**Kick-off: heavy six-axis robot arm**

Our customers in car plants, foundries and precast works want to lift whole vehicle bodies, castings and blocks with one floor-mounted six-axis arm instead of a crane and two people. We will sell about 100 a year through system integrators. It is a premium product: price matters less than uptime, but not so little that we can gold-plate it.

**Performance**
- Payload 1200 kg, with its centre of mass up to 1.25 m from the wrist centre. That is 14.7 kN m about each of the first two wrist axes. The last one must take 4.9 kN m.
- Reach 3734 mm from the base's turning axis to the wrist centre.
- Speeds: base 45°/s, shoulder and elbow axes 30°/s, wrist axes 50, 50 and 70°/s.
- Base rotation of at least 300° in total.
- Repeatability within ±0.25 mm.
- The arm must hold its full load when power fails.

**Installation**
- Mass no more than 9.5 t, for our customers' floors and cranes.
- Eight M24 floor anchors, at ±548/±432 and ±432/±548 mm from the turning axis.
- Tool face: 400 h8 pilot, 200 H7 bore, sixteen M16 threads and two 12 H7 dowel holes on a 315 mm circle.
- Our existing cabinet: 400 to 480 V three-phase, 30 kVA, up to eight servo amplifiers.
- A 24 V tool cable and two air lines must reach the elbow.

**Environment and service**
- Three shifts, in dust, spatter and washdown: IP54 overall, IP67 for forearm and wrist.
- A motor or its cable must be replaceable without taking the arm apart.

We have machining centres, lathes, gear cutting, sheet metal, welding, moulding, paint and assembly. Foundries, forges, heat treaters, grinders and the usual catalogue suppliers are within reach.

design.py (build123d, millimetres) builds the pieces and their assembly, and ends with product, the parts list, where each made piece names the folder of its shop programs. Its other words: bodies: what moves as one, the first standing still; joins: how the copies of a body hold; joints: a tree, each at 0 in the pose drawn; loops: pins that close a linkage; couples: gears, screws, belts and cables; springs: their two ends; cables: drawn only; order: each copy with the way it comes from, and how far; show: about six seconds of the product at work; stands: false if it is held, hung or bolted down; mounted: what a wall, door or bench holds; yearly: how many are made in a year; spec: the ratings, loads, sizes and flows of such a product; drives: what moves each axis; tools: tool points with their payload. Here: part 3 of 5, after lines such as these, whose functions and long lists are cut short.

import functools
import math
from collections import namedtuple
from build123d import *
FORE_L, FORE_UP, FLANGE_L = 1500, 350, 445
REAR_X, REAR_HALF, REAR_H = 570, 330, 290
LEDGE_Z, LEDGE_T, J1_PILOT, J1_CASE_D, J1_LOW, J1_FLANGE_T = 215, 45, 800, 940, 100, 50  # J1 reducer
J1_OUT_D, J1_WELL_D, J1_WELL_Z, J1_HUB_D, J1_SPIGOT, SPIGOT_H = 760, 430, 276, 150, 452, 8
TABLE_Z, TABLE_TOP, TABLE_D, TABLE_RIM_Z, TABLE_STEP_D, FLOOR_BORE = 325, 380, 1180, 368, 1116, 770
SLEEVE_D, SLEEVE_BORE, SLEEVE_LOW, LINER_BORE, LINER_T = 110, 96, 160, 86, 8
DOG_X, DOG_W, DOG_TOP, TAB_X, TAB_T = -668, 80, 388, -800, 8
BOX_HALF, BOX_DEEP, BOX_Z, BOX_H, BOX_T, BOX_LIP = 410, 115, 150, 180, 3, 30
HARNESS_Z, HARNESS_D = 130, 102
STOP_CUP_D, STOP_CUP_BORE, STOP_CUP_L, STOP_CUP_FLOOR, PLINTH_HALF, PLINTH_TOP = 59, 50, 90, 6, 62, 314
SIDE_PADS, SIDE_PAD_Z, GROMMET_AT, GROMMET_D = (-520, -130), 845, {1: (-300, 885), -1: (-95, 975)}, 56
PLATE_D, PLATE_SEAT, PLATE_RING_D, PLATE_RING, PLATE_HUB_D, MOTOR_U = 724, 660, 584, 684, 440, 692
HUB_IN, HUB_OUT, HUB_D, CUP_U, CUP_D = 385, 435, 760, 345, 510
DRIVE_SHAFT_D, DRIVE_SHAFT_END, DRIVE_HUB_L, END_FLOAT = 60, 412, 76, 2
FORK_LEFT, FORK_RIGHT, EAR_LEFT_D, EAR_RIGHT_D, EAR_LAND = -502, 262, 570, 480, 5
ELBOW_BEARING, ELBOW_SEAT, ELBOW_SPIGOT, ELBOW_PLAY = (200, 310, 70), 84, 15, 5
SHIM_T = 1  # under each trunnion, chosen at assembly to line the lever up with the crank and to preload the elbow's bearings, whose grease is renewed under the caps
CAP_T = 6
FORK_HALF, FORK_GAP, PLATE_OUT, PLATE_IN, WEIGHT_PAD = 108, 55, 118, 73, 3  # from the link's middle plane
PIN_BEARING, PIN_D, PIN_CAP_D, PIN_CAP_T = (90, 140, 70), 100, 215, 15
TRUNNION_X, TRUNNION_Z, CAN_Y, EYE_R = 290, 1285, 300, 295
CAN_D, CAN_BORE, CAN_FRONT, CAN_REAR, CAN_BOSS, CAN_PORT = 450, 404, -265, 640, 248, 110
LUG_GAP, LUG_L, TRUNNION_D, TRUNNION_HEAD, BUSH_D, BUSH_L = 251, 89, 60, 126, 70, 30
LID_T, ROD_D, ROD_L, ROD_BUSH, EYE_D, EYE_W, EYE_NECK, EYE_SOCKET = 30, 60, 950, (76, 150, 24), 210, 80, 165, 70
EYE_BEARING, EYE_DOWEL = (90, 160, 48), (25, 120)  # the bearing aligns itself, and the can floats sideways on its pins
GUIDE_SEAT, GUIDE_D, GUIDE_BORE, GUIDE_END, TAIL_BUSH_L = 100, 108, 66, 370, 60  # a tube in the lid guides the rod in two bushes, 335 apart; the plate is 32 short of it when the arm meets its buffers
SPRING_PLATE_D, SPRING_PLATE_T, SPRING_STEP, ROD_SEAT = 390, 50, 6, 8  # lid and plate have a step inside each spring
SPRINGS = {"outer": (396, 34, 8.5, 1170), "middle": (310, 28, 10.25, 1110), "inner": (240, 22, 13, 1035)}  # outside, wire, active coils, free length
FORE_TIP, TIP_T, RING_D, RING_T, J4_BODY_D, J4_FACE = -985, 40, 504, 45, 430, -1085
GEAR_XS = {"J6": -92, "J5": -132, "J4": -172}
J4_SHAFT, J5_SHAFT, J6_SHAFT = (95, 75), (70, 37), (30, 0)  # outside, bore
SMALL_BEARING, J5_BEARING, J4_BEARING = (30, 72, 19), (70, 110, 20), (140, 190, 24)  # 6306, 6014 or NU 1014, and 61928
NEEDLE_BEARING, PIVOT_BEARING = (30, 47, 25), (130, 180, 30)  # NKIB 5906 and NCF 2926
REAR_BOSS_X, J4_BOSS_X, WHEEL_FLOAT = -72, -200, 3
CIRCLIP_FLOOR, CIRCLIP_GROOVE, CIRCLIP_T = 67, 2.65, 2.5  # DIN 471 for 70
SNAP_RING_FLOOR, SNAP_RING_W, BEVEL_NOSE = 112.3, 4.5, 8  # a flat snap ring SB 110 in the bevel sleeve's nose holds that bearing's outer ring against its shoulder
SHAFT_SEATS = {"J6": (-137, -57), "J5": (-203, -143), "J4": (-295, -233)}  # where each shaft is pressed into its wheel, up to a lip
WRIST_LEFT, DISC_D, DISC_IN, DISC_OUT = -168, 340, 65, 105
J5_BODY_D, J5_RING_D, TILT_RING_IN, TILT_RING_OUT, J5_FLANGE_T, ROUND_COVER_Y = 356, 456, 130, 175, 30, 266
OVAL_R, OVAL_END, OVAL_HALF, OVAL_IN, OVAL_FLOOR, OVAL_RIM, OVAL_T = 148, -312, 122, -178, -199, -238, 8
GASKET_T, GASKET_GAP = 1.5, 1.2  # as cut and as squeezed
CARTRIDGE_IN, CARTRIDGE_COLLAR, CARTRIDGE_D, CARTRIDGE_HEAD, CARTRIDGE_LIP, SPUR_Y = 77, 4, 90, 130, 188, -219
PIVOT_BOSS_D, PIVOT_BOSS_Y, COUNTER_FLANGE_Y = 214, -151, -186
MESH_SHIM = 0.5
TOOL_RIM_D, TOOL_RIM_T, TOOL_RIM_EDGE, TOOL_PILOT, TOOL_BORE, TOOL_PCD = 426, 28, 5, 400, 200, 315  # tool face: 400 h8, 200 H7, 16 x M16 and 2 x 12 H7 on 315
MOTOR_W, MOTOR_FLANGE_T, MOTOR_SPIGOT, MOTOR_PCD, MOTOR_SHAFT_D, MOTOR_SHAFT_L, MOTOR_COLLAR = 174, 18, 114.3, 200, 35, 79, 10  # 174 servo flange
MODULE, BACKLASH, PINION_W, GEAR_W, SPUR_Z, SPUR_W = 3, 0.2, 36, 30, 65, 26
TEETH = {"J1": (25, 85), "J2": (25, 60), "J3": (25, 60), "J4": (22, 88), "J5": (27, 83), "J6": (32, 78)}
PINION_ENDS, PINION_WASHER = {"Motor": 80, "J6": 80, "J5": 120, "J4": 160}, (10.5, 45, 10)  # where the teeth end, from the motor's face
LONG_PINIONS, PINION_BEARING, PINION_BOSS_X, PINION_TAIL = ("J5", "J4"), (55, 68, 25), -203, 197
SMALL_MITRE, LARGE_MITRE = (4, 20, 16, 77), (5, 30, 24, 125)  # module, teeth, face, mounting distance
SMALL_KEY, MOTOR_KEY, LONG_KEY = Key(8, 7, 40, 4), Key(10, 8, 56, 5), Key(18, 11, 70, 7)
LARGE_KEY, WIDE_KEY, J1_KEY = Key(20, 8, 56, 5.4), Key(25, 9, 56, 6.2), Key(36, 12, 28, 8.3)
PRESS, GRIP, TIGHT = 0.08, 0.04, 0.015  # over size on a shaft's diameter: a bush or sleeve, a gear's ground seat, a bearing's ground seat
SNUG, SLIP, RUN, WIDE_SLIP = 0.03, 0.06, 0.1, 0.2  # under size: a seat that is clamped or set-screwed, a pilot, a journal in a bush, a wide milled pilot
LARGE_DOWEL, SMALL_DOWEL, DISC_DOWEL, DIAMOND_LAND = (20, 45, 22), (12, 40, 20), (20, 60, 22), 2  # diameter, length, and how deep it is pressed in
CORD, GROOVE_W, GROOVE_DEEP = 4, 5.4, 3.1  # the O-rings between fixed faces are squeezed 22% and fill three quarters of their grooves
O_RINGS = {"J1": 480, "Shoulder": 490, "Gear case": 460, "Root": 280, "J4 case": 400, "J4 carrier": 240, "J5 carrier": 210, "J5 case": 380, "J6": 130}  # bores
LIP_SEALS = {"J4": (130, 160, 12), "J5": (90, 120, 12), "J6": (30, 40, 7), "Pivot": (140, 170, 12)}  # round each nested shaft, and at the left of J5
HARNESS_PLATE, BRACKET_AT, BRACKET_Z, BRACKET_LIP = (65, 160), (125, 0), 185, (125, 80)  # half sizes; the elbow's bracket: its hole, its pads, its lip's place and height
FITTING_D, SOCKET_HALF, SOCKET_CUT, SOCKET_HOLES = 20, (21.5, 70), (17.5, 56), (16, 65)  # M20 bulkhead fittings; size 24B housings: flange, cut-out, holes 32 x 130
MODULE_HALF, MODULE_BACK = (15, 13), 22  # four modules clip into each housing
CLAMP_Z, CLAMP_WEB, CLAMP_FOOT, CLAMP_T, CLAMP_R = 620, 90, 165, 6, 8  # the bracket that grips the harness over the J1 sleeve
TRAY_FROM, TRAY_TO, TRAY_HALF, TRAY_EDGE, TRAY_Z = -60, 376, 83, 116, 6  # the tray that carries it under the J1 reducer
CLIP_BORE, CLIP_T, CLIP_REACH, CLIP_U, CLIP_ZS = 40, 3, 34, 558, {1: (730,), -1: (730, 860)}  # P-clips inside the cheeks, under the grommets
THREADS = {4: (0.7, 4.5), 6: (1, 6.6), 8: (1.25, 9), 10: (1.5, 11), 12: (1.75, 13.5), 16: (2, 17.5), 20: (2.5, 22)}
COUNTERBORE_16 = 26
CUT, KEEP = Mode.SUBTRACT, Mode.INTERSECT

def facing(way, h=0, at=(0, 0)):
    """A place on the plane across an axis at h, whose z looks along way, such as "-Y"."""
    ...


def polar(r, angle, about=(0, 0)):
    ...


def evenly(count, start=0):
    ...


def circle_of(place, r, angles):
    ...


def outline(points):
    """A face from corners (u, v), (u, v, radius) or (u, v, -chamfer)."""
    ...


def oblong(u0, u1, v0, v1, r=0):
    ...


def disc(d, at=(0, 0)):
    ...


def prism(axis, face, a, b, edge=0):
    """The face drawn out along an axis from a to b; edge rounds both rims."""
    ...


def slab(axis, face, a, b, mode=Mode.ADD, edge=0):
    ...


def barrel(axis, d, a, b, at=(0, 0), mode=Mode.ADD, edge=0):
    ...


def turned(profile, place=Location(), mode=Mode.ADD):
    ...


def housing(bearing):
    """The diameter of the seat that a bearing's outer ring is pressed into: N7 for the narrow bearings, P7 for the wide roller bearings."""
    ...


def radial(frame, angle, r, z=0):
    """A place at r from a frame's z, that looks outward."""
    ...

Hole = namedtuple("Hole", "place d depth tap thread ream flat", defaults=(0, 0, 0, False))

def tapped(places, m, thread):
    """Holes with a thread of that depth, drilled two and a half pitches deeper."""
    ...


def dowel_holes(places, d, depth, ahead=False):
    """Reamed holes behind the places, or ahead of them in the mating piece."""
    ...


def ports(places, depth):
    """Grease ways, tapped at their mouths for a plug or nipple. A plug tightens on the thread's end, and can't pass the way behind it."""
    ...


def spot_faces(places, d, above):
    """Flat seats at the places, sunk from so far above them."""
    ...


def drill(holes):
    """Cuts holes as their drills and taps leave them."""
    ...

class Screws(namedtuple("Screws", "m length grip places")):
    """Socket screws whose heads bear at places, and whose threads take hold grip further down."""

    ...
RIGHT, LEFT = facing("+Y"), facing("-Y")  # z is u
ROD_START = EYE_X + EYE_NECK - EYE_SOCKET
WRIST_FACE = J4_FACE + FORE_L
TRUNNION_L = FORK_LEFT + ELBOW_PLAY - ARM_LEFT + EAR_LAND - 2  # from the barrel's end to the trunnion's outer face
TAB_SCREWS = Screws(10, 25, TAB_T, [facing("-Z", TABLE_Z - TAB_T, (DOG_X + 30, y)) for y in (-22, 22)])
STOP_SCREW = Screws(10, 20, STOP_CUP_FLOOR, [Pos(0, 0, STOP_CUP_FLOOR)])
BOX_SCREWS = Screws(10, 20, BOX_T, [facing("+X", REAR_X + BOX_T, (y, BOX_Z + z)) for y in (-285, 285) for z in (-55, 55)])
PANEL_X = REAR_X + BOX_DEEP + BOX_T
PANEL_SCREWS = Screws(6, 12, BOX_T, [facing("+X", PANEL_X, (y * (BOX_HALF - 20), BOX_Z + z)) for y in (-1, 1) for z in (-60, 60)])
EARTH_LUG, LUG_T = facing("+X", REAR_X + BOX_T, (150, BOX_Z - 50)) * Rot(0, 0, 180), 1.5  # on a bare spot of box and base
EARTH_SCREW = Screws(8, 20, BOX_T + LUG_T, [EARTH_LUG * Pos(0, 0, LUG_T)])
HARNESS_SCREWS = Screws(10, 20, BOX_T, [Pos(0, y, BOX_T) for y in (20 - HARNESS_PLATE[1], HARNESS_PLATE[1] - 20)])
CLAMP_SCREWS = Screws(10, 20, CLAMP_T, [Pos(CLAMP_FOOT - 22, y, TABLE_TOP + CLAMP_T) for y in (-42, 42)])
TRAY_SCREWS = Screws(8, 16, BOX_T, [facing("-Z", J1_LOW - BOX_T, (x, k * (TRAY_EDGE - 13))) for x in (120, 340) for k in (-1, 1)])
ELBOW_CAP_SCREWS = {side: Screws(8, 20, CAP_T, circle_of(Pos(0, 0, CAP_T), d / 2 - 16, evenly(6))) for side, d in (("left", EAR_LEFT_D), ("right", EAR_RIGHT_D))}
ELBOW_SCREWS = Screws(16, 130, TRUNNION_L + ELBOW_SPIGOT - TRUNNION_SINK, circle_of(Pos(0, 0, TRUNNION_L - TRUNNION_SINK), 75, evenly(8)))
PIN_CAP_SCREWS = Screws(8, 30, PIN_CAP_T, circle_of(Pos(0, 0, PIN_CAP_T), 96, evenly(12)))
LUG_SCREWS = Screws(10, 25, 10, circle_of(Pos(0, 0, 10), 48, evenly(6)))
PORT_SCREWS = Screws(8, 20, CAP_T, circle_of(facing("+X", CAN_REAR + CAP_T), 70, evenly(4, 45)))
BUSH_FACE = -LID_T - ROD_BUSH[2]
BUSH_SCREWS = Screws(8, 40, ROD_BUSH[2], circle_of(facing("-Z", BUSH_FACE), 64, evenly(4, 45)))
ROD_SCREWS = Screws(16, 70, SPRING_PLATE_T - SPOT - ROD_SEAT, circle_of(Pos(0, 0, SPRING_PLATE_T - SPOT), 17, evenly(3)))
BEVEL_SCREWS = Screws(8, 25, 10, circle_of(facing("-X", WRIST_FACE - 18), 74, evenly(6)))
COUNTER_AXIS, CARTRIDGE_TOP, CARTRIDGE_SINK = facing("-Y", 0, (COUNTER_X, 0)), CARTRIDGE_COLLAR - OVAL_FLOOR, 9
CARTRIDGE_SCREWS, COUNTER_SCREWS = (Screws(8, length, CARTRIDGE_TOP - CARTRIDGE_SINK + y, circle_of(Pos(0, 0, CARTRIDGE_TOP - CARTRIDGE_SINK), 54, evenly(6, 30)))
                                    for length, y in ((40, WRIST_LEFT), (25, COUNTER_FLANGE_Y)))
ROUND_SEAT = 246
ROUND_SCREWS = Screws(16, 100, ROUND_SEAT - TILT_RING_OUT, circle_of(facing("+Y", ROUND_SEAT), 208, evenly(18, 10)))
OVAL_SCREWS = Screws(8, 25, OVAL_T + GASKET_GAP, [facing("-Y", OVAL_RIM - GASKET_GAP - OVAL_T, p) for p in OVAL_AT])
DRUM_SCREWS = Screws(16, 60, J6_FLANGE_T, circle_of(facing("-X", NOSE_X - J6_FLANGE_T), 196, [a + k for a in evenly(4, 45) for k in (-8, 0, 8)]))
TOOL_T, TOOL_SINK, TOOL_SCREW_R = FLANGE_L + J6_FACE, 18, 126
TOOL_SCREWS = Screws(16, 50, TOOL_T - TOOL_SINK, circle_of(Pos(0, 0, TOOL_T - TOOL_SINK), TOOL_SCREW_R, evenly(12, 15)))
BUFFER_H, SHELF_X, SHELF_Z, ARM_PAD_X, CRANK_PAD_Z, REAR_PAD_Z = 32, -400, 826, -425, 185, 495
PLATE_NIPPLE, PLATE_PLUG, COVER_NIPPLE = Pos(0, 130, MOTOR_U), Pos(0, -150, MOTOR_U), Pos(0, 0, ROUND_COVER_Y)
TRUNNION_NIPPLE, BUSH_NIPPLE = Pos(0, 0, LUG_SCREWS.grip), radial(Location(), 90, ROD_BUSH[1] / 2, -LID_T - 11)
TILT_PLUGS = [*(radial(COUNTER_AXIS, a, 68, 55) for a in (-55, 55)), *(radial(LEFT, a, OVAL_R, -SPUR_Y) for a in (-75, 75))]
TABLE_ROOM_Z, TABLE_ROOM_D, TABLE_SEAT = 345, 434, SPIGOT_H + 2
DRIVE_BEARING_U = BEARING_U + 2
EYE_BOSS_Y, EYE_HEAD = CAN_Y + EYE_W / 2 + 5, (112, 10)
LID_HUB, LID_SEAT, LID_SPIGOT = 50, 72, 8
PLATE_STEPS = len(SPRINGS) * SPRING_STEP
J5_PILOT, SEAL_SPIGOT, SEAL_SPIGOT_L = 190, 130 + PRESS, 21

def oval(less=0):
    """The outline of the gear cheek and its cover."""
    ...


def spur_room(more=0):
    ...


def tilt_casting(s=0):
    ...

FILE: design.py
TILT_HOLES = [*ROUND_SCREWS.taps(TILT_RING_OUT - TILT_RING_IN + 5), *OVAL_SCREWS.taps(), *DRUM_SCREWS.taps(),
              *COUNTER_SCREWS.moved(COUNTER_AXIS).taps(), *ports(TILT_PLUGS[:2], 31), *ports(TILT_PLUGS[2:], 44)]


def make_tilt_housing():
    with BuildPart() as tilt:
        add(tilt_casting())
        drill(TILT_HOLES)
    return tilt.part


ROUND_FOOT, ROUND_SPOT_DEEP = TILT_RING_OUT + J5_FLANGE_T, 2
ROUND_LAND_D = J5_RING_D - 10  # the foot stands on a land, outside which the clamps bear
ROUND_SPOTS = [p * Pos(0, 0, ROUND_SPOT_DEEP) for p in ROUND_SCREWS.moved(RIGHT.inverse()).places]


@functools.cache
def round_cover_casting(s=0):
    r, land, ring = J5_RING_D / 2, ROUND_LAND_D / 2, ROUND_SEAT + ROUND_SPOT_DEEP
    with BuildPart() as cover:
        turned([(0, ROUND_COVER_Y - 14), (184, ROUND_COVER_Y - 14, 14), (184, ROUND_FOOT - s), (land, ROUND_FOOT - s), (land, ROUND_FOOT + 5), (r, ROUND_FOOT + 5), (r, ring),
                (193, ring), (193, ROUND_COVER_Y, 6), (0, ROUND_COVER_Y)])
    return cover.part


ROUND_COVER_HOLES = [*ROUND_SCREWS.moved(RIGHT.inverse()).clearance(0, ROUND_SEAT - ROUND_FOOT), *tapped([COVER_NIPPLE], 10, 18)]


def make_round_cover():
    with BuildPart() as cover:
        add(round_cover_casting())
        with Locations(*ROUND_SPOTS):
            Cylinder(COUNTERBORE_16 / 2, 2 * ROUND_SPOT_DEEP, mode=CUT)
        drill(ROUND_COVER_HOLES)
    return cover.part


# ======================================================================== Gears and shafts

@functools.cache
def gear_face(teeth):
    """Involute teeth, 20 degrees, with one tooth on +x."""
    pitch = MODULE * teeth / 2
    base, tip, root = pitch * math.cos(math.radians(20)), pitch + MODULE, pitch - 1.25 * MODULE
    involute = lambda r: math.tan(a := math.acos(base / r)) - a
    half = lambda r: math.degrees((math.pi * MODULE - 2 * BACKLASH) / (4 * pitch) + involute(pitch) - involute(max(r, base)))
    low = max(base, root)
    radii, edges = [low + (tip - low) * (k / 5) ** 1.5 for k in range(6)], []
    for a in evenly(teeth):
        for side in (-1, 1):
            edges.append(Edge.make_spline([Vector(*polar(r, a + side * half(r))) for r in radii]))
            if root < base:
                edges.append(Edge.make_line(polar(root, a + side * half(base)), polar(base, a + side * half(base))))
        edges.append(Edge.make_three_point_arc(*(polar(tip, a + k * half(tip)) for k in (-1, 0, 1))))
        edges.append(Edge.make_three_point_arc(*(polar(root, a + b) for b in (half(low), 180 / teeth, 360 / teeth - half(low)))))
    return Face(Wire(edges))


def keyway(bore, key):
    """A hub's keyway along +x: its width and its reach from the axis."""
    return key.wide, bore / 2 + key.high - key.deep + 0.3


def cut_keyway(bore, key, low, high):
    wide, reach = keyway(bore, key)
    slab("Z", oblong(0, reach, -wide / 2, wide / 2), low - 1, high + 1, CUT)


def key_face(key):
    """With round ends, unless it is shorter than it is wide."""
    return oblong(-key.long / 2, key.long / 2, -key.wide / 2, key.wide / 2, key.wide / 2 * (key.long > key.wide))


def key_place(d, key, z):
    """Where a key stands on its keyseat's floor, on the +x side of a shaft."""
    return Plane((d / 2 - key.deep, 0, z), (0, 0, 1), (1, 0, 0)).location


def cut_keyseats(seats):
    for d, key, z in seats:
        extrude(key_face(key).moved(key_place(d, key, z)), amount=key.high + 4, dir=(1, 0, 0), mode=CUT)


GROUND = "ground"


class Steps(namedtuple("Steps", "start outside inside", defaults=((),))):
    """A turned piece from its first z: (diameter, up to z) for each step outside and inside, with GROUND after those that are ground."""

    @property
    def end(self):
        return self.outside[-1][1]

    def spans(self, steps):
        return [(d, low, high, bool(ground)) for (d, high, *ground), low in zip(steps, [self.start, *(step[1] for step in steps)])]

    def profile(self, s=0, sharp=None, chamfer=0.8):
        """s is the grinding stock on a diameter. Every outside corner is chamfered, except on the diameter sharp."""
        outside, inside = ([(round(d) + k * s if s and ground else d, low, high) for d, low, high, ground in self.spans(steps)]
                           for k, steps in ((1, self.outside), (-1, self.inside or [(0, self.end)])))

        def corners(spans, facing_spans, k):
            ds = [facing_spans[0][0], *(d for d, *_ in spans), facing_spans[-1][0]]
            return [(d / 2, z, -chamfer if d not in (0, sharp) and k * (d - ds[n + m]) > 4 * chamfer else 0) for n, (d, low, high) in enumerate(spans) for z, m in ((low, 0), (high, 2))]

        points = [*corners(outside, inside, 1), *reversed(corners(inside, outside, -1))]
        return [p for p, q in zip(points, points[1:] + points[:1]) if p != q]

    def rounds(self):
        """What is ground: (diameter, from, to), with "inside" after it for a bore."""
        return [(d, low, high, *side) for side, steps in (((), self.outside), (("inside",), self.inside)) for d, low, high, ground in self.spans(steps) if ground]


Gear = namedtuple("Gear", "teeth low high bore key steps")  # the teeth run from low to high


def tip_of(teeth):
    return MODULE * (teeth + 2)


def hubbed(teeth, low, high, bore, key, hub_d=0, hub_end=0):
    """A gear with one ground bore, and a hub that runs on from its teeth."""
    outside = [(tip_of(teeth), high), *([(hub_d, hub_end)] if hub_d else [])]
    return Gear(teeth, low, high, bore, key, Steps(low, outside, [(bore, outside[-1][1], GROUND)]))


def pinion_for(joint):
    """A motor's pinion; a long one has a ground journal beyond its teeth."""
    g = hubbed(TEETH.get(joint, TEETH["J1"])[0], -PINION_ENDS[joint], PINION_W - PINION_ENDS[joint], MOTOR_SHAFT_D, MOTOR_KEY, 58, -MOTOR_COLLAR)
    long = Steps(-PINION_TAIL, [(PINION_BEARING[0] - SNUG, g.low, GROUND), *g.steps.outside], [(32, -MOTOR_SHAFT_L - 3), *g.steps.inside])
    return g._replace(steps=long) if joint in LONG_PINIONS else g


def wrist_wheel(joint, bore, key, ahead, behind, recess):
    """A wheel in the forearm's x: the steps of its hub ahead of and behind the teeth, and those of its bore behind the shaft's end."""
    (start, lip), teeth, low, high = SHAFT_SEATS[joint], TEETH[joint][1], GEAR_XS[joint] - GEAR_W / 2, GEAR_XS[joint] + GEAR_W / 2
    *steps, last = ahead
    return Gear(teeth, low, high, bore, key, Steps(start, [*steps, (last[0], low, *last[1:]), (tip_of(teeth), high), *behind], [(bore, lip, GROUND), *recess]))


# Where the wheels' three roller bearings begin: behind and ahead of the J6 wheel, and on the J5 shaft
WHEEL_BEARING_XS = (REAR_BOSS_X, SHAFT_SEATS["J6"][0], SHAFT_SEATS["J5"][0] - J5_BEARING[2])
# Their turning rings are shrunk on and in (n6 and P6, never loose), which takes 0.065 of the bearings' C4 clearance
J4_BEARING_X, JOURNAL, RECESS, RELIEF_D = J4_BOSS_X - J4_BEARING[2], J5_BEARING[0] + GRIP, J5_BEARING[1] - GRIP, 98
STACK_END, J5_REAR, J4_REAR = REAR_BOSS_X + J5_BEARING[2], GEAR_XS["J5"] + GEAR_W / 2, GEAR_XS["J4"] + GEAR_W / 2
SPUR_HUB = -SPUR_Y - CARTRIDGE_LIP
GEARS = {
    **{f"{j} pinion": pinion_for(j) for j in PINION_ENDS},
    "J1 gear": hubbed(TEETH["J1"][1], -GEAR_W / 2, GEAR_W / 2, J1_HUB_D, J1_KEY),
    "Shoulder gear": hubbed(TEETH["J2"][1], -GEAR_W / 2, GEAR_W / 2, DRIVE_SHAFT_D, LONG_KEY, 92, DRIVE_HUB_L - GEAR_W / 2),
    "J4 gear": wrist_wheel("J4", J4_SHAFT[0], WIDE_KEY, [(LIP_SEALS["J4"][0], J4_BEARING_X, GROUND), (J4_BEARING[0] + TIGHT, J4_BOSS_X, GROUND), (152,)], [],
                           [(80, WHEEL_BEARING_XS[2] - WHEEL_FLOAT), (RELIEF_D, WHEEL_BEARING_XS[2]), (RECESS, J4_REAR - LIP_SEALS["J5"][2], GROUND), (LIP_SEALS["J5"][1], J4_REAR)]),
    "J5 gear": wrist_wheel("J5", J5_SHAFT[0], LARGE_KEY, [(82, SHAFT_SEATS["J5"][0] + WHEEL_FLOAT), (LIP_SEALS["J5"][0], GROUND)], [],
                           [(50, WHEEL_BEARING_XS[1] - WHEEL_FLOAT), (RELIEF_D, WHEEL_BEARING_XS[1]), (RECESS, J5_REAR, GROUND)]),
    "J6 gear": wrist_wheel("J6", J6_SHAFT[0], SMALL_KEY, [(JOURNAL, J5_REAR, GROUND), (80,)], [(80, REAR_BOSS_X), (JOURNAL, STACK_END, GROUND)], [(22, STACK_END)]),
    "Wrist spur": hubbed(SPUR_Z, -SPUR_W / 2, SPUR_W / 2, J6_SHAFT[0], SMALL_KEY, 42, SPUR_HUB),
}


def gear(name):
    g = GEARS[name]
    with BuildPart() as wheel:
        turned(g.steps.profile(sharp=tip_of(g.teeth)))
        slab("Z", disc(tip_of(g.teeth + 2)) - gear_face(g.teeth), g.low - 1, g.high + 1, CUT)
        cut_keyway(g.bore, g.key, g.steps.start, g.steps.end)
    return wheel.part


def make_motor_pinion():
    return gear("Motor pinion")


def make_j6_pinion():
    return gear("J6 pinion")


def make_j5_pinion():
    return gear("J5 pinion")


def make_j4_pinion():
    return gear("J4 pinion")


def make_j1_gear():
    return gear("J1 gear")


def make_shoulder_gear():
    return gear("Shoulder gear")


def make_j4_gear():
    return gear("J4 gear")


def make_j5_gear():
    return gear("J5 gear")


def make_j6_gear():
    return gear("J6 gear")


def make_wrist_spur():
    return gear("Wrist spur")


def stepped(*steps, bore=0, chamfer=1):
    """The profile of a shaft from its first z and then (diameter, up to z) for each step; every outside corner is chamfered, except at low steps."""
    start, steps = steps[0], steps[1:]
    ds, zs = [bore, *(d for d, _ in steps), bore], [start, *(z for _, z in steps)]
    points = [(bore / 2, zs[0], -chamfer if bore else 0)]
    for k in range(1, len(zs)):
        points += [(ds[k] / 2, z, -chamfer if ds[k] - ds[n] > 4 * chamfer else 0) for z, n in ((zs[k - 1], k - 1), (zs[k], k + 1))]
    return [*points, (bore / 2, zs[-1], -chamfer if bore else 0)]


SHOULDER_GEAR_U = MOTOR_U - PINION_ENDS["Motor"] + PINION_W / 2
DRIVE_COLLAR = SHOULDER_GEAR_U + GEAR_W / 2 - DRIVE_HUB_L
DRIVE_SHAFT = Steps(DRIVE_SHAFT_END, [(DRIVE_SHAFT_D - SNUG, DRIVE_COLLAR - 12, GROUND), (70, DRIVE_COLLAR), (DRIVE_SHAFT_D + GRIP, DRIVE_COLLAR + DRIVE_HUB_L, GROUND),
                                      (42, DRIVE_BEARING_U), (SMALL_BEARING[0] + TIGHT, DRIVE_BEARING_U + SMALL_BEARING[2] - 0.5, GROUND)])
DRIVE_SHAFT_KEYS = [(DRIVE_SHAFT_D, LONG_KEY, z + DRIVE_HUB_L / 2) for z in (DRIVE_SHAFT_END, DRIVE_COLLAR)]


def make_drive_shaft():
    with BuildPart() as shaft:
        turned(DRIVE_SHAFT.profile())
        cut_keyseats(DRIVE_SHAFT_KEYS)
    return shaft.part


# The nested shafts lie along z = x of the forearm's frame. They are longer than the lathe takes, so the shoulders are in their wheels
MITRE_TOE, SMALL_MITRE_KEY, LARGE_MITRE_KEY = 25, 55, 94  # from the apex
LEAD_INS = {"J4": (0.35, 3), "J5": (1, 1), "J6": (0.35, 3)}  # the taper at each end, and its length
SHAFT_SIZES, SHAFT_KEY_SIZES = {"J4": J4_SHAFT, "J5": J5_SHAFT, "J6": J6_SHAFT}, {"J4": WIDE_KEY, "J5": LARGE_KEY, "J6": SMALL_KEY}
SHAFT_ENDS = {j: (front, SHAFT_SEATS[j][1]) for j, front in (("J4", FORE_TIP - 59), ("J5", 60 - FORE_L), ("J6", MITRE_TOE - FORE_L))}
SHAFT_KEYS = {j: [(SHAFT_SIZES[j][0], SHAFT_KEY_SIZES[j], z) for z in (front, sum(SHAFT_SEATS[j]) / 2 - 1)]
              for j, front in (("J4", FORE_TIP - 27), ("J5", LARGE_MITRE_KEY - FORE_L), ("J6", SMALL_MITRE_KEY - FORE_L))}
NEEDLE_SEAT = tuple(SMALL_MITRE[3] + MESH_SHIM + x - FORE_L for x in (0, NEEDLE_BEARING[2]))
CIRCLIP_X = LARGE_MITRE[3] + J5_BEARING[2] - FORE_L
CIRCLIP_SEAT = (CIRCLIP_X + CIRCLIP_T - CIRCLIP_GROOVE, CIRCLIP_X + CIRCLIP_T)
BEARING_SEATS = {"J4": [], "J5": [(CIRCLIP_X - J5_BEARING[2], CIRCLIP_X)], "J6": [NEEDLE_SEAT]}
J6_SEAL_X = SHAFT_ENDS["J5"][1] - LIP_SEALS["J6"][2]
J5_SHAFT_BORES = [(50, SHAFT_ENDS["J5"][0], NEEDLE_SEAT[0]), (housing(NEEDLE_BEARING), *NEEDLE_SEAT), (LIP_SEALS["J6"][1], J6_SEAL_X, SHAFT_ENDS["J5"][1])]


def journals(joint):
    """A nested shaft's ground rounds, as (diameter, from, to): under size between its seats, so that the bearings slide up to them."""
    start = WHEEL_BEARING_XS[2] if joint == "J5" else SHAFT_SEATS[joint][0]  # the J5 wheel's seat carries a roller bearing too
    d, marks = SHAFT_SIZES[joint][0], [SHAFT_ENDS[joint][0], *(z for span in BEARING_SEATS[joint] for z in span), start]
    return [*((d + (TIGHT if k % 2 else -SNUG), a, b) for k, (a, b) in enumerate(zip(marks, marks[1:])) if a < b), (d + GRIP, start, SHAFT_SEATS[joint][1])]


def lead_ins(joint):
    """The tapers at a nested shaft's two ends, as (r, z) from front to rear."""
    (first_d, front, _), *_, (last_d, _, rear) = journals(joint)
    drop, length = LEAD_INS[joint]
    return [(first_d / 2 - drop, front), (first_d / 2, front + length)], [(last_d / 2, rear - length), (last_d / 2 - drop, rear)]


def nested_shaft(joint):
    r, (front, rear), (nose, tail) = SHAFT_SIZES[joint][1] / 2, SHAFT_ENDS[joint], lead_ins(joint)
    with BuildPart() as shaft:
        turned([(r, front), *nose, *[(d / 2, z) for d, *span in journals(joint) for z in span][1:-1], *tail, (r, rear)])
        if joint == "J5":
            for bore in J5_SHAFT_BORES:
                barrel("Z", *bore, mode=CUT)
            turned([(d / 2, z) for d, zs in ((CIRCLIP_FLOOR, CIRCLIP_SEAT), (J5_SHAFT[0] + 2, CIRCLIP_SEAT[::-1])) for z in zs], mode=CUT)
        cut_keyseats(SHAFT_KEYS[joint])
    return shaft.part


def make_j4_shaft():
    return nested_shaft("J4")


def make_j5_shaft():
    return nested_shaft("J5")


def make_j6_shaft():
    return nested_shaft("J6")


# A cartridge carries a mitre gear, a shaft and a spur gear; z runs from the mitre's apex. The first one is also the left pivot of J5.
CROSS_BEARINGS = (CARTRIDGE_IN, CARTRIDGE_LIP - SMALL_BEARING[2])
CROSS_END, SPUR_WASHER = SPUR_W / 2 - SPUR_Y, (38, 4)
CROSS_SHAFT = Steps(MITRE_TOE, [(J6_SHAFT[0] - SNUG, CARTRIDGE_IN, GROUND), (SMALL_BEARING[0] + TIGHT, CARTRIDGE_IN + SMALL_BEARING[2], GROUND), (38, CROSS_BEARINGS[1]),
                                (SMALL_BEARING[0] + TIGHT, CARTRIDGE_LIP, GROUND), (J6_SHAFT[0] - SNUG, CROSS_END - 0.5, GROUND)])
CROSS_SHAFT_KEYS = [(J6_SHAFT[0], SMALL_KEY, z) for z in (SMALL_MITRE_KEY, CARTRIDGE_LIP + 1 + SMALL_KEY.long / 2)]
CROSS_SHAFT_HOLES = tapped([Pos(0, 0, CROSS_SHAFT.end)], 6, 18)
CARTRIDGE_BORE = [(housing(SMALL_BEARING), CARTRIDGE_LIP, GROUND), (60, CARTRIDGE_TOP)]
CARTRIDGE = Steps(CARTRIDGE_IN, [(CARTRIDGE_D - SNUG, MESH_SHIM - WRIST_LEFT, GROUND), (PIVOT_BEARING[0] + TIGHT, -OVAL_FLOOR, GROUND), (142, CARTRIDGE_TOP)], CARTRIDGE_BORE)
COUNTER_CARTRIDGE = Steps(CARTRIDGE_IN, [(CARTRIDGE_D - SNUG, MESH_SHIM - COUNTER_FLANGE_Y, GROUND), (CARTRIDGE_HEAD, CARTRIDGE_TOP)], CARTRIDGE_BORE)
CARTRIDGE_HOLES, COUNTER_HOLES = ([*screws.seats(CARTRIDGE_SINK), *screws.clearance()] for screws in (CARTRIDGE_SCREWS, COUNTER_SCREWS))

BEVEL_FLANGE, BEVEL_SPIGOT, BEVEL_BORE = WRIST_FACE - 8 - MESH_SHIM, 116, 100
BEVEL_FRONT, BEVEL_GROOVE = LARGE_MITRE[3] - BEVEL_NOSE, (SNAP_RING_FLOOR, J5_BEARING[1], LARGE_MITRE[3] - CIRCLIP_GROOVE, LARGE_MITRE[3])
BEVEL_SLEEVE = [(housing(J5_BEARING) / 2, BEVEL_FRONT, -1), (64, BEVEL_FRONT, -1), (64, WRIST_FACE - 18), (82, WRIST_FACE - 18, -1), (82, BEVEL_FLANGE, -1),
                ((BEVEL_SPIGOT - SLIP) / 2, BEVEL_FLANGE), ((BEVEL_SPIGOT - SLIP) / 2, BEVEL_FLANGE + 5.5, -1), (BEVEL_BORE / 2, BEVEL_FLANGE + 5.5),
                (BEVEL_BORE / 2, LARGE_MITRE[3] + J5_BEARING[2]), (housing(J5_BEARING) / 2, LARGE_MITRE[3] + J5_BEARING[2])]
WRIST_AXIS = facing("+X")
BEVEL_SLEEVE_HOLES = BEVEL_SCREWS.moved(WRIST_AXIS.inverse()).clearance_from_below()


def make_cross_shaft():
    with BuildPart() as shaft:
        turned(CROSS_SHAFT.profile())
        cut_keyseats(CROSS_SHAFT_KEYS)
        drill(CROSS_SHAFT_HOLES)
    return shaft.part


def lathe_piece(profile, holes=(), groove=None):
    """A groove is (its floor's diameter, the diameter that it is cut into, from, to)."""
    with BuildPart() as piece:
        turned(profile)
        if groove:
            floor, face, low, high = groove
            turned([(floor / 2, low), (floor / 2, high), (face - floor / 2, high), (face - floor / 2, low)], mode=CUT)
        if holes:
            drill(holes)
    return piece.part


def make_cartridge():
    return lathe_piece(CARTRIDGE.profile(), CARTRIDGE_HOLES)


def make_counter_cartridge():
    return lathe_piece(COUNTER_CARTRIDGE.profile(), COUNTER_HOLES)


def make_bevel_sleeve():
    return lathe_piece(BEVEL_SLEEVE, BEVEL_SLEEVE_HOLES, BEVEL_GROOVE)


# ======================================================================== Pins, bushes and sleeves

# Both sleeves are hardened and plunge-ground where a lip seal runs on them, and lead it in on a taper. s is the grinding stock on a diameter
SEAL_LEAD, SEAL_TAPER = 1, 0.3
SLEEVE_ROUNDS = [(SLEEVE_D - SLIP, SLEEVE_LOW, TABLE_ROOM_Z), (SLEEVE_D + PRESS, TABLE_ROOM_Z, TABLE_TOP)]
SEAL_SLEEVE_L, SEAL_SLEEVE_D, SEAL_SLEEVE_BORE = SEAL_SPIGOT_L - 1, LIP_SEALS["Pivot"][0] - RUN, SEAL_SPIGOT - PRESS


def seal_lead_in(d, z, s):
    """From the end at z up to the track."""
    return [(d / 2 - SEAL_LEAD, z), ((d + s) / 2, z + (SEAL_LEAD + s / 2) / SEAL_TAPER)]


def cable_sleeve_profile(s=0):
    (track, *_), (fit, *_) = SLEEVE_ROUNDS
    outside = [((track + s) / 2, TABLE_TOP)] if s else [(track / 2, TABLE_ROOM_Z), (fit / 2, TABLE_ROOM_Z), (fit / 2, TABLE_TOP)]
    return [(SLEEVE_BORE / 2, SLEEVE_LOW, -1), *seal_lead_in(track, SLEEVE_LOW, s), *outside, (62, TABLE_TOP), (62, TABLE_TOP + 8, -1), (SLEEVE_BORE / 2, TABLE_TOP + 8, -3)]


def seal_sleeve_profile(s=0):
    inside = (SEAL_SLEEVE_BORE - s) / 2
    edge, lead_in = 0.5 + s / 2, 1 + s / 2
    return [(inside, 0, -edge), *seal_lead_in(SEAL_SLEEVE_D, 0, s), ((SEAL_SLEEVE_D + s) / 2, SEAL_SLEEVE_L, -lead_in), (inside, SEAL_SLEEVE_L, -lead_in)]


def make_cable_sleeve():
    return lathe_piece(cable_sleeve_profile())


def make_seal_sleeve():
    return lathe_piece(seal_sleeve_profile())


STOP_CUP_HOLES = [*spot_faces(STOP_SCREW.places, STOP_CUP_BORE, STOP_CUP_L - STOP_CUP_FLOOR), *STOP_SCREW.clearance()]


def make_stop_cup():
    with BuildPart() as cup:
        barrel("Z", STOP_CUP_D, 0, STOP_CUP_L)
        drill(STOP_CUP_HOLES)
    return cup.part


ELBOW_BEARING_Z = TRUNNION_L + 2 - ELBOW_SEAT
ELBOW_TRUNNION = Steps(SHIM_T - ELBOW_SPIGOT, [(ELBOW_BEARING[0] - SLIP, ELBOW_BEARING_Z, GROUND), (ELBOW_BEARING[0] + 2 * TIGHT, ELBOW_BEARING_Z + ELBOW_BEARING[2], GROUND),
                                               (228, TRUNNION_L)], [(90, TRUNNION_L)])  # f6 in the housing and m6 in the bearing
ELBOW_TRUNNION_HOLES = ELBOW_SCREWS.clearance()


def make_elbow_trunnion():
    with BuildPart() as trunnion:
        turned(ELBOW_TRUNNION.profile())
        with Locations(*ELBOW_SCREWS.places):
            Cylinder(COUNTERBORE_16 / 2, 30, align=(Align.CENTER, Align.CENTER, Align.MIN), mode=CUT)
        drill(ELBOW_TRUNNION_HOLES)
    return trunnion.part


PIN_SHOULDER, PIN_END, PIN_SLEEVE_END = PIN_BEARING[2] / 2 - FORK_HALF, -200, -2 * FORK_HALF - 6
LINK_PIN = stepped(PIN_END, (PIN_BEARING[0] - SNUG, PIN_SHOULDER), (PIN_D - SLIP, 0))
PIN_SLEEVE = [(8.75, PIN_SLEEVE_END), ((PIN_D - SLIP) / 2, PIN_SLEEVE_END, -2), ((PIN_D - SLIP) / 2, PIN_SHOULDER - PIN_BEARING[2], -1),
              (PIN_BEARING[0] / 2 + 0.02, PIN_SHOULDER - PIN_BEARING[2], -1), (PIN_BEARING[0] / 2 + 0.02, PIN_END - 2), (8.75, PIN_END - 2)]
PIN_SCREWS = [Screws(16, 40, PIN_CAP_T, [Pos(0, 0, PIN_CAP_T)]), Screws(16, 45, PIN_END - PIN_SLEEVE_END, [facing("-Z", PIN_SLEEVE_END)])]
LINK_PIN_HOLES = [h for screws in PIN_SCREWS for h in screws.taps(30)]


def make_link_pin():
    return lathe_piece(LINK_PIN, LINK_PIN_HOLES)


def make_pin_sleeve():
    return lathe_piece(PIN_SLEEVE)

EYE_BEARING_Y = CAN_Y - EYE_BEARING[2] / 2
EYE_PIN = stepped(EYE_BEARING_Y + 0.5, (EYE_BEARING[0] - SNUG, EYE_BEARING_Y + EYE_BEARING[2]), (PIN_D + PRESS, HUB_OUT - EYE_HEAD[1]), (EYE_HEAD[0], HUB_OUT - 1))
EYE_SCREW = Screws(20, 45, 10.5, [facing("-Z", EYE_BEARING_Y - 10)])
EYE_PIN_HOLES = EYE_SCREW.taps()


def make_eye_pin():
    return lathe_piece(EYE_PIN, EYE_PIN_HOLES)


# A nipple in each pin's head feeds a groove in the middle of its bush. The way is drilled from both ends, and plugged at the inner one
TRUNNION_PIN = Steps(CAN_BOSS - BUSH_L - LUG_GAP - LUG_L + END_FLOAT, [(TRUNNION_D - SLIP, 0, GROUND), (TRUNNION_HEAD, LUG_SCREWS.grip)])
PIN_GROOVE_Z = TRUNNION_PIN.start + (BUSH_L - END_FLOAT) / 2
PIN_GROOVE = (TRUNNION_D - 3, TRUNNION_D, PIN_GROOVE_Z - 2, PIN_GROOVE_Z + 2)
PIN_PLUG = facing("-Z", TRUNNION_PIN.start)
TRUNNION_PIN_HOLES = [*LUG_SCREWS.clearance(), *ports([TRUNNION_NIPPLE], 80), *ports([PIN_PLUG], 55),
                      Hole(radial(Location(), 90, TRUNNION_D / 2, PIN_GROOVE_Z), 4, TRUNNION_D / 2)]
# A pressed bush is bored over size by what the pressing closes it
TRUNNION_BUSH = stepped(-BUSH_L, (BUSH_D + PRESS, 0), bore=TRUNNION_D + PRESS, chamfer=0.8)
TAIL_BUSH = stepped(GUIDE_END - TAIL_BUSH_L, (BUSH_D + PRESS, GUIDE_END), bore=ROD_D + PRESS, chamfer=0.8)
GUIDE_TUBE = Steps(1 - LID_T, [(GUIDE_SEAT + PRESS, LID_HUB), (GUIDE_D, GUIDE_END)], [(ROD_BUSH[0], LID_SEAT - LID_T), (GUIDE_BORE, GUIDE_END - TAIL_BUSH_L), (BUSH_D, GUIDE_END)])
WIPER = (ROD_D, 72, 7)
BUSH_END = LID_SEAT - LID_T - 1
GUIDE_BUSH = [(ROD_D / 2, BUSH_END, -1), (ROD_D / 2, BUSH_FACE + WIPER[2]), (WIPER[1] / 2, BUSH_FACE + WIPER[2]), (WIPER[1] / 2, BUSH_FACE, -0.5), (ROD_BUSH[1] / 2, BUSH_FACE, -1),
              (ROD_BUSH[1] / 2, -LID_T), ((ROD_BUSH[0] - SLIP) / 2, -LID_T), ((ROD_BUSH[0] - SLIP) / 2, BUSH_END, -1)]
BUSH_GROOVE = (ROD_D + 4, ROD_D, BUSH_NIPPLE.position.Z - 2, BUSH_NIPPLE.position.Z + 2)  # the rod carries the grease on to the tail bush
GUIDE_BUSH_HOLES = [*BUSH_SCREWS.clearance(), *ports([BUSH_NIPPLE], (ROD_BUSH[1] - ROD_D) / 2 - 1)]


def make_trunnion_pin():
    return lathe_piece(TRUNNION_PIN.profile(), TRUNNION_PIN_HOLES, PIN_GROOVE)


def make_trunnion_bush():
    return lathe_piece(TRUNNION_BUSH)


def make_guide_tube():
    return lathe_piece(GUIDE_TUBE.profile())


def make_guide_bush():
    return lathe_piece(GUIDE_BUSH, GUIDE_BUSH_HOLES, BUSH_GROOVE)


def make_tail_bush():
    return lathe_piece(TAIL_BUSH)


ROD = facing("+X", ROD_START)  # in the can's frame
SPRING_PLATE = Pos(0, 0, ROD_L - ROD_SEAT)  # on the rod
SPRING_SEATS = {name: (CAN_FRONT + LID_SPIGOT + k * SPRING_STEP, ROD_START + ROD_L - ROD_SEAT + PLATE_STEPS - k * SPRING_STEP) for k, name in enumerate(SPRINGS)}
ROD_HOLES = [*ROD_SCREWS.moved(SPRING_PLATE).taps(), *dowel_holes([facing("+Y", ROD_D / 2, (0, EYE_SOCKET / 2))], EYE_DOWEL[0], ROD_D + 2)]


def make_balancer_rod():
    with BuildPart() as rod:
        barrel("Z", ROD_D - RUN, 0, ROD_L)
        drill(ROD_HOLES)
    return rod.part


def spring(name):
    (outside, wire, *_), (foot, head) = SPRINGS[name], SPRING_SEATS[name]
    return lathe_piece([(outside / 2 - wire, 0), (outside / 2, 0), (outside / 2, head - foot), (outside / 2 - wire, head - foot)])


def make_outer_spring():
    return spring("outer")


def make_middle_spring():
    return spring("middle")


def make_inner_spring():
    return spring("inner")


TOOL_HOLES = [*tapped(circle_of(Pos(0, 0, TOOL_T), TOOL_PCD / 2, evenly(16, 11.25)), 16, 22), *(Hole(p, 11.8, 15, ream=12) for p in circle_of(Pos(0, 0, TOOL_T), TOOL_PCD / 2, (90, 270)))]


def make_tool_flange():
    with BuildPart() as flange:
        turned([(TOOL_BORE / 2, 0, -1), (TOOL_RIM_D / 2, 0, -TOOL_RIM_EDGE), (TOOL_RIM_D / 2, TOOL_RIM_T), ((TOOL_PILOT - 0.04) / 2, TOOL_RIM_T),
                ((TOOL_PILOT - 0.04) / 2, TOOL_T, -1), (TOOL_BORE / 2, TOOL_T, -1)])
        with Locations(*TOOL_SCREWS.places):
            Cylinder(COUNTERBORE_16 / 2, 30, align=(Align.CENTER, Align.CENTER, Align.MIN), mode=CUT)
        drill([*TOOL_HOLES, *TOOL_SCREWS.clearance()])
    return flange.part


# ======================================================================== Plate and sheet

def spots(screws, place=Location()):
    """The round holes, as (x, y, d), that a flat piece at that place needs for these screws."""
    return [(*tuple((place.inverse() * p).position)[:2], THREADS[screws.m][1]) for p in screws.places]


def flat_piece(face, holes, thickness):
    with BuildPart() as piece:
        slab("Z", face, 0, thickness)
        add([prism("Z", disc(d, (x, y)), -1, thickness + 1) for x, y, d in holes], mode=CUT)
    return piece.part


TAB = Pos(0, 0, TABLE_Z - TAB_T)
PORT, GASKET, OVAL_COVER = facing("+X", CAN_REAR), facing("-Y", OVAL_RIM), facing("-Y", OVAL_RIM - GASKET_GAP)
FLATS = {  # outline, holes, thickness
    "Left elbow cap": (disc(EAR_LEFT_D), spots(ELBOW_CAP_SCREWS["left"]), CAP_T),
    "Right elbow cap": (disc(EAR_RIGHT_D), spots(ELBOW_CAP_SCREWS["right"]), CAP_T),
    "Pin cap": (disc(PIN_CAP_D), spots(PIN_SCREWS[0]), PIN_CAP_T),
    "Port cover": (disc(172), spots(PORT_SCREWS, PORT), CAP_T),
    "Eye washer": (disc(104), spots(EYE_SCREW), 10),
    "J1 pointer": (outline([(DOG_X + 55, -60, 8), (DOG_X + 55, 60, 8), (DOG_X - 20, 60, 20), (TAB_X, 28, 10), (TAB_X, -28, 10), (DOG_X - 20, -60, 20)]), spots(TAB_SCREWS), TAB_T),
    "Elbow shim": (disc(ELBOW_BEARING[0] - 2), [(0, 0, 90), *spots(ELBOW_SCREWS)], SHIM_T),
    "Cartridge shim": (disc(CARTRIDGE_HEAD - 2), [(0, 0, CARTRIDGE_D + 1), *spots(CARTRIDGE_SCREWS)], MESH_SHIM),
    "Bevel shim": (disc(164), [(0, 0, BEVEL_SPIGOT + 1), *spots(BEVEL_SCREWS, WRIST_AXIS)], MESH_SHIM),
    "Mitre shim": (disc(38), [(0, 0, J6_SHAFT[0] + 0.5)], MESH_SHIM),
    "Harness plate": (oblong(*(k * half for half in HARNESS_PLATE for k in (-1, 1)), 10), [(0, 0, SLEEVE_BORE), *spots(HARNESS_SCREWS)], BOX_T),
    "Oval cover": (oval(), spots(OVAL_SCREWS, OVAL_COVER), OVAL_T),
    "Oval gasket": ((oval() - spur_room()).face(), spots(OVAL_SCREWS, OVAL_COVER), GASKET_T),
}


def make_left_elbow_cap():
    return flat_piece(*FLATS["Left elbow cap"])


def make_right_elbow_cap():
    return flat_piece(*FLATS["Right elbow cap"])


def make_pin_cap():
    with BuildPart() as cap:
        add(flat_piece(*FLATS["Pin cap"]))
        drill(PIN_CAP_SCREWS.clearance())
    return cap.part


def make_port_cover():
    return flat_piece(*FLATS["Port cover"])


def make_eye_washer():
    return flat_piece(*FLATS["Eye washer"])


def make_j1_pointer():
    return flat_piece(*FLATS["J1 pointer"])


def make_elbow_shim():
    return flat_piece(*FLATS["Elbow shim"])


def make_cartridge_shim():
    return flat_piece(*FLATS["Cartridge shim"])


def make_bevel_shim():
    return flat_piece(*FLATS["Bevel shim"])


def make_mitre_shim():
    return flat_piece(*FLATS["Mitre shim"])


def make_harness_plate():
    return flat_piece(*FLATS["Harness plate"])


def make_oval_cover():
    return flat_piece(*FLATS["Oval cover"])


def make_oval_gasket():
    return flat_piece(*FLATS["Oval gasket"])


# The connector box carries two power sockets in its right wall, and the signal socket and two air inlets in its left.
# Its panel is a cover that holds only the batteries, and slides off while the harness stays plugged
BEND_R, EDGE_GAP, EDGE_SEAL_H, CLINCH_D = 4, 5, 7, 8.7
BOX_WALL_H = BOX_H - 2 * (BOX_T + EDGE_GAP)
SOCKET_XS = (REAR_X + 34, REAR_X + 81)
SOCKETS = [*(facing("+Y", BOX_HALF, (x, BOX_Z)) for x in SOCKET_XS), facing("-Y", -BOX_HALF, (SOCKET_XS[0], BOX_Z))]
MODULES = [[socket * Pos(0, k * MODULE_HALF[1]) for k in (-3, -1, 1, 3)] for socket in SOCKETS]
SOCKET_SCREWS = Screws(4, 10, BOX_T, [facing("-Z", -BOX_T, (i * SOCKET_HOLES[0], j * SOCKET_HOLES[1])) for i in (-1, 1) for j in (-1, 1)])
AIR_INLETS = [facing("-Y", -BOX_HALF, (SOCKET_XS[1], BOX_Z + z)) for z in (-10, -50)]
BATTERY, BATTERY_CAP = facing("-X", PANEL_X - BOX_T, (-230, BOX_Z + 40)) * Rot(0, 0, 90), (30, 48)
BATTERY_SCREWS = Screws(6, 16, BOX_T, [BATTERY * facing("-Z", -BOX_T, (0, y)) for y in (-61, 61)])
CLINCH_HOLES = [Hole(p, CLINCH_D, BOX_T + 1) for p in PANEL_SCREWS.at(BOX_T)]
BOX_HOLES = [Hole(facing("+X", REAR_X + BOX_T, (0, HARNESS_Z)), SLEEVE_BORE, BOX_T + 1), *BOX_SCREWS.clearance(), *EARTH_SCREW.clearance(LUG_T)]
SIDE_HOLES = [*(h for p in SOCKETS for h in SOCKET_SCREWS.moved(p).clearance()), *(Hole(p, FITTING_D + 0.5, BOX_T + 1) for p in AIR_INLETS)]
PANEL_HOLES = [*PANEL_SCREWS.clearance(), *BATTERY_SCREWS.clearance()]
SOCKET_WINDOW = oblong(*(k * half for half in SOCKET_CUT for k in (-1, 1)), 2)
PANEL_WINDOW = (BATTERY.position.Y, BATTERY.position.Z, BATTERY_CAP[1] + 1, BATTERY_CAP[0] + 1)  # y, z, half width, half height


def make_connector_box():
    x0, x1, t, r = REAR_X, REAR_X + BOX_DEEP, BOX_T, BEND_R
    outside = [(x1, BOX_HALF - BOX_LIP - 5), (x1, BOX_HALF, r + t), (x0, BOX_HALF, r + t)]
    inside = [(x0 + t, BOX_HALF - t, r), (x1 - t, BOX_HALF - t, r), (x1 - t, BOX_HALF - BOX_LIP - 5)]
    flipped = lambda corners: [(x, -y, *more) for x, y, *more in reversed(corners)]
    with BuildPart() as box:
        slab("Z", outline([*outside, *flipped(outside), *flipped(inside), *inside]), BOX_Z - BOX_WALL_H / 2, BOX_Z + BOX_WALL_H / 2)
        add([prism("Z", SOCKET_WINDOW, -t - 1, 1).moved(p) for p in SOCKETS], mode=CUT)
        drill([*BOX_HOLES, *SIDE_HOLES, *CLINCH_HOLES])
    return box.part


def make_connector_panel():
    x0, x1, t, r, top, low = REAR_X + 1, PANEL_X, BOX_T, BEND_R, BOX_Z + BOX_H / 2, BOX_Z - BOX_H / 2
    with BuildPart() as panel:
        slab("Y", outline([(x0, top), (x1, top, r + t), (x1, low, r + t), (x0, low), (x0, low + t), (x1 - t, low + t, r), (x1 - t, top - t, r), (x0, top - t)]), -BOX_HALF, BOX_HALF)
        y, z, wide, high = PANEL_WINDOW
        slab("X", oblong(y - wide, y + wide, z - high, z + high, 2), x1 - t - 1, x1 + 1, CUT)
        drill(PANEL_HOLES)
    return panel.part


def make_harness_tray():
    t, r, top = BOX_T, BEND_R, J1_LOW
    right = [(TRAY_HALF, TRAY_Z, r + t), (TRAY_HALF, top - t, r), (TRAY_EDGE, top - t), (TRAY_EDGE, top), (TRAY_HALF - t, top, r + t), (TRAY_HALF - t, TRAY_Z + t, r)]
    with BuildPart() as tray:
        slab("X", outline([*right, *((-y, *more) for y, *more in reversed(right))]), TRAY_FROM, TRAY_TO)
        drill(TRAY_SCREWS.clearance())
    return tray.part


def make_harness_clamp():
    half, t, r, web, low = HARNESS_PLATE[0], CLAMP_T, CLAMP_R, CLAMP_WEB, TABLE_TOP
    with BuildPart() as clamp:
        slab("Y", outline([(-half, CLAMP_Z), (web + t, CLAMP_Z, r + t), (web + t, low + t, r), (CLAMP_FOOT, low + t), (CLAMP_FOOT, low), (web, low, r + t), (web, CLAMP_Z - t, r),
                           (-half, CLAMP_Z - t)]), -half, half)
        barrel("Z", SLEEVE_BORE, CLAMP_Z - t - 1, CLAMP_Z + 1, mode=CUT)
        drill(CLAMP_SCREWS.clearance())
    return clamp.part


# The bracket on the elbow holds the harness, the tool socket and two air outlets; its lip is drawn upward and fitted downward
BRACKET = facing("-Z", BRACKET_Z + BOX_T, BRACKET_AT)
OUTLETS = [facing("+X", BRACKET_LIP[0], (y, 48)) for y in (-60, 55, 95)]


def make_tool_bracket():
    (half, wide), (x, high), t, r = HARNESS_PLATE, BRACKET_LIP, BOX_T, BEND_R
    with BuildPart() as bracket:
        slab("Y", outline([(-half, 0), (x, 0, r + t), (x, high), (x - t, high), (x - t, t, r), (-half, t)]), -wide, wide)
        barrel("Z", SLEEVE_BORE, -1, t + 1, mode=CUT)
        drill([*HARNESS_SCREWS.clearance(), *(Hole(p, FITTING_D + 0.5, t + 1) for p in OUTLETS)])
    return bracket.part


# ======================================================================== Bought parts

def socket_screw(m, length, button=False):
    """ISO 4762, or ISO 7380 with a button head."""
    head, key = {4: (7, 3), 6: (10, 5), 8: (13, 6), 10: (16, 8), 12: (18, 10), 16: (24, 14), 20: (30, 17)}[m]
    high, key = (0.55 * m, key - 1) if button else (m, key)
    crown = [(0.875 * m, 0), (0.875 * m, 0.1 * m), (0.65 * m, 0.38 * m), (0.4 * m, high)] if button else [(head / 2, 0), (head / 2, high, -0.08 * m)]
    with BuildPart() as screw:
        turned([(0, -length), (m / 2, -length, -0.6), (m / 2, 0), *crown, (0, high)])
        slab("Z", outline([polar(key / math.sqrt(3), a) for a in evenly(6)]), 0.45 * high, high + 1, CUT)
    return screw.part


@functools.cache
def screw_for(m, length, button=False):
    return socket_screw(m, length, button)


def make_set_screw(m, length):
    """ISO 4026, or a flush plug; z = 0 on its top."""
    with BuildPart() as screw:
        turned([(0, -length), (m / 2, -length, -0.6), (m / 2, 0), (0, 0)])
        slab("Z", outline([polar(m / 2 / math.sqrt(3), a) for a in evenly(6)]), -0.39 * min(length, 10), 1, CUT)
    return screw.part


def make_spur_screw():
    with BuildPart() as screw:
        turned([(0, -20), (3, -20, -0.6), (3, -3.72), (6.72, 0), (0, 0)])
        slab("Z", outline([polar(4 / math.sqrt(3), a) for a in evenly(6)]), -2.6, 1, CUT)
    return screw.part


def make_spur_washer():
    d, t = SPUR_WASHER
    return lathe_piece([(3.3, 0), (d / 2, 0), (d / 2, t, -1), (6.72, t), (3.3, t - 3.42)])


def make_clinch_nut():
    return lathe_piece([(3, -0.9), (CLINCH_D / 2, -0.9), (CLINCH_D / 2, 0), (5.5, 0), (5.5, 4), (3, 4)])


def make_o_ring(name):
    return Torus((O_RINGS[name] + CORD) / 2, CORD / 2)


def fitted(screws, *frames, button=False):
    return [frame * p * screw_for(screws.m, screws.length, button) for frame in frames or [Location()] for p in screws.places]


@functools.cache
def bearing_rings(size, floating=False):
    """Inner and outer ring, standing on z = 0; the outer takes in the rolling parts and seals. A floating bearing's inner ring has no ribs."""
    bore, outside, wide = size
    r, track = bore / 2 + 0.16 * (outside - bore), 0.08 * (outside - bore)
    race = lambda gap: [(r + gap, 0), (r + gap, 0.25 * wide - gap), (r + gap + track, 0.4 * wide - gap), (r + gap + track, 0.6 * wide + gap), (r + gap, 0.75 * wide + gap), (r + gap, wide)]
    if floating:
        race = lambda gap: [(r + gap, 0), (r + gap, wide)]
    lip = bore / 2 + 0.36 * (outside - bore)
    inner = [(bore / 2, wide, -0.5), (bore / 2, 0, -0.5), *race(0)]
    outer = [(r + 0.05, 0.5), *race(0.05)[1:-1], (r + 0.05, wide - 0.5), (lip, wide - 0.5), (lip, wide), (outside / 2, wide, -1), (outside / 2, 0, -1), (lip, 0), (lip, 0.5)]
    return lathe_piece(inner), lathe_piece(outer)


def make_key(key):
    with BuildPart() as part:
        slab("Z", key_face(key), 0, key.high)
    return part.part


def make_ring(bore, outside, wide):
    return lathe_piece(stepped(0, (outside, wide), bore=bore, chamfer=0.4))


def make_lip_seal(bore, outside, wide):
    return lathe_piece([(bore / 2, 0.3 * wide), (bore / 2 + 1.5, 0), (outside / 2, 0), (outside / 2, wide), (outside / 2 - 2, wide), (outside / 2 - 2, 2), (bore / 2 + 2.5, 2),
                        (bore / 2 + 2, 0.8 * wide), (bore / 2, 0.6 * wide)])


def make_circlip(bore, outside, gap):
    with BuildPart() as clip:
        barrel("Z", outside, 0, CIRCLIP_T)
        barrel("Z", bore, -1, CIRCLIP_T + 1, mode=CUT)
        slab("Z", oblong(0, outside, -gap / 2, gap / 2), -1, CIRCLIP_T + 1, CUT)
    return clip.part


@functools.cache
def make_dowel(d, length):
    return lathe_piece(stepped(0, (d, length), chamfer=0.1 * d))


@functools.cache
def make_diamond_pin(d, length, shank):
    """Its round shank is pressed in. Its head bears on two lands along y, and is free along x."""
    r, land = (d - SLIP) / 2, DIAMOND_LAND / 2
    with BuildPart() as pin:
        turned(stepped(0, (d, shank), (2 * r, length), chamfer=0.1 * d))
        slab("Z", disc(d + 2) - outline([(0.7 * r, 0), (land, r + 0.1), (-land, r + 0.1), (-0.7 * r, 0), (-land, -r - 0.1), (land, -r - 0.1)]), shank, length + 1, CUT)
    return pin.part


@functools.cache
def make_spring_pin(d, length):
    return lathe_piece(stepped(0, (d, length), bore=d / 2))


def dowel_at(place, size):
    d, length, shank = size
    return place * Pos(0, 0, -shank) * make_dowel(d, length)


def diamond_pin_at(places, size):
    """In the second of two holes, with its lands across the line to the first."""
    round_one, place = places
    return spun(place, bearing_of(place, round_one)) * Pos(0, 0, -size[2]) * make_diamond_pin(*size)


def make_buffer():
    return lathe_piece([(0, -16), (6, -16, -0.6), (6, 0), (30, 0), (30, 22), (26, BUFFER_H, 6), (0, BUFFER_H)])


def make_grease_nipple():
    with BuildPart() as nipple:
        turned([(0, -9), (5, -9, -0.6), (5, 0), (5, 7), (2.5, 10), (3.3, 14), (2, 17), (0, 17)])
        slab("Z", outline([polar(9.8, a) for a in evenly(6)]), 0, 6)
    return nipple.part


def make_grease_union():
    with BuildPart() as union:
        turned([(0, -9), (5, -9, -0.6), (5, 0), (7, 0), (7, 22, -1), (0, 22)])
        slab("Z", outline([polar(9.8, a) for a in evenly(6)]), 0, 6)
        barrel("Z", 5, -10, 23, mode=CUT)
    return union.part


def make_grommet():
    return lathe_piece([(21, -40), (GROMMET_D / 2 + 1, -40, -2), (GROMMET_D / 2 + 1, 0), (38, 0), (38, 8, 4), (21, 8, 3)])


def make_harness_bush():
    return lathe_piece([(40, -12, 2), (SLEEVE_BORE / 2 + 0.5, -12, -2), (SLEEVE_BORE / 2 + 0.5, 0), (58, 0), (58, 8, 3), (40, 8, 3)])


def make_cable_clip():
    loop = (CLIP_REACH, CLIP_BORE / 2 + CLIP_T)
    with BuildPart() as clip:
        slab("Z", oblong(-10, CLIP_REACH - 4, -10, 10, 3), 0, CLIP_T)
        barrel("Y", CLIP_BORE + 2 * CLIP_T, -10, 10, loop)
        barrel("Y", CLIP_BORE, -11, 11, loop, CUT)
        barrel("Z", 8.4, -1, CLIP_T + 1, mode=CUT)
    return clip.part


def make_sleeve_liner():
    """The harness slides and twists freely in its rounded mouth."""
    r, seat_r = LINER_BORE / 2, SLEEVE_BORE / 2 + PRESS / 2
    return lathe_piece([(r, -30, 3), (seat_r, -30, -1), (seat_r, 0), (SLEEVE_D / 2 - 1, 0), (SLEEVE_D / 2 - 1, LINER_T, 2), (r, LINER_T, 8)])


def make_edge_seal():
    front, back, side = REAR_X + BOX_DEEP - 2, REAR_X, BOX_HALF
    with BuildPart() as seal:
        slab("Z", outline([(front, side), (back, side, 7), (back, -side, 7), (front, -side), (front, 8 - side), (back + 8, 8 - side), (back + 8, side - 8), (front, side - 8)]), 0, EDGE_SEAL_H)
    return seal.part


SOCKET_BACK, FITTING_BACK = 10, 20
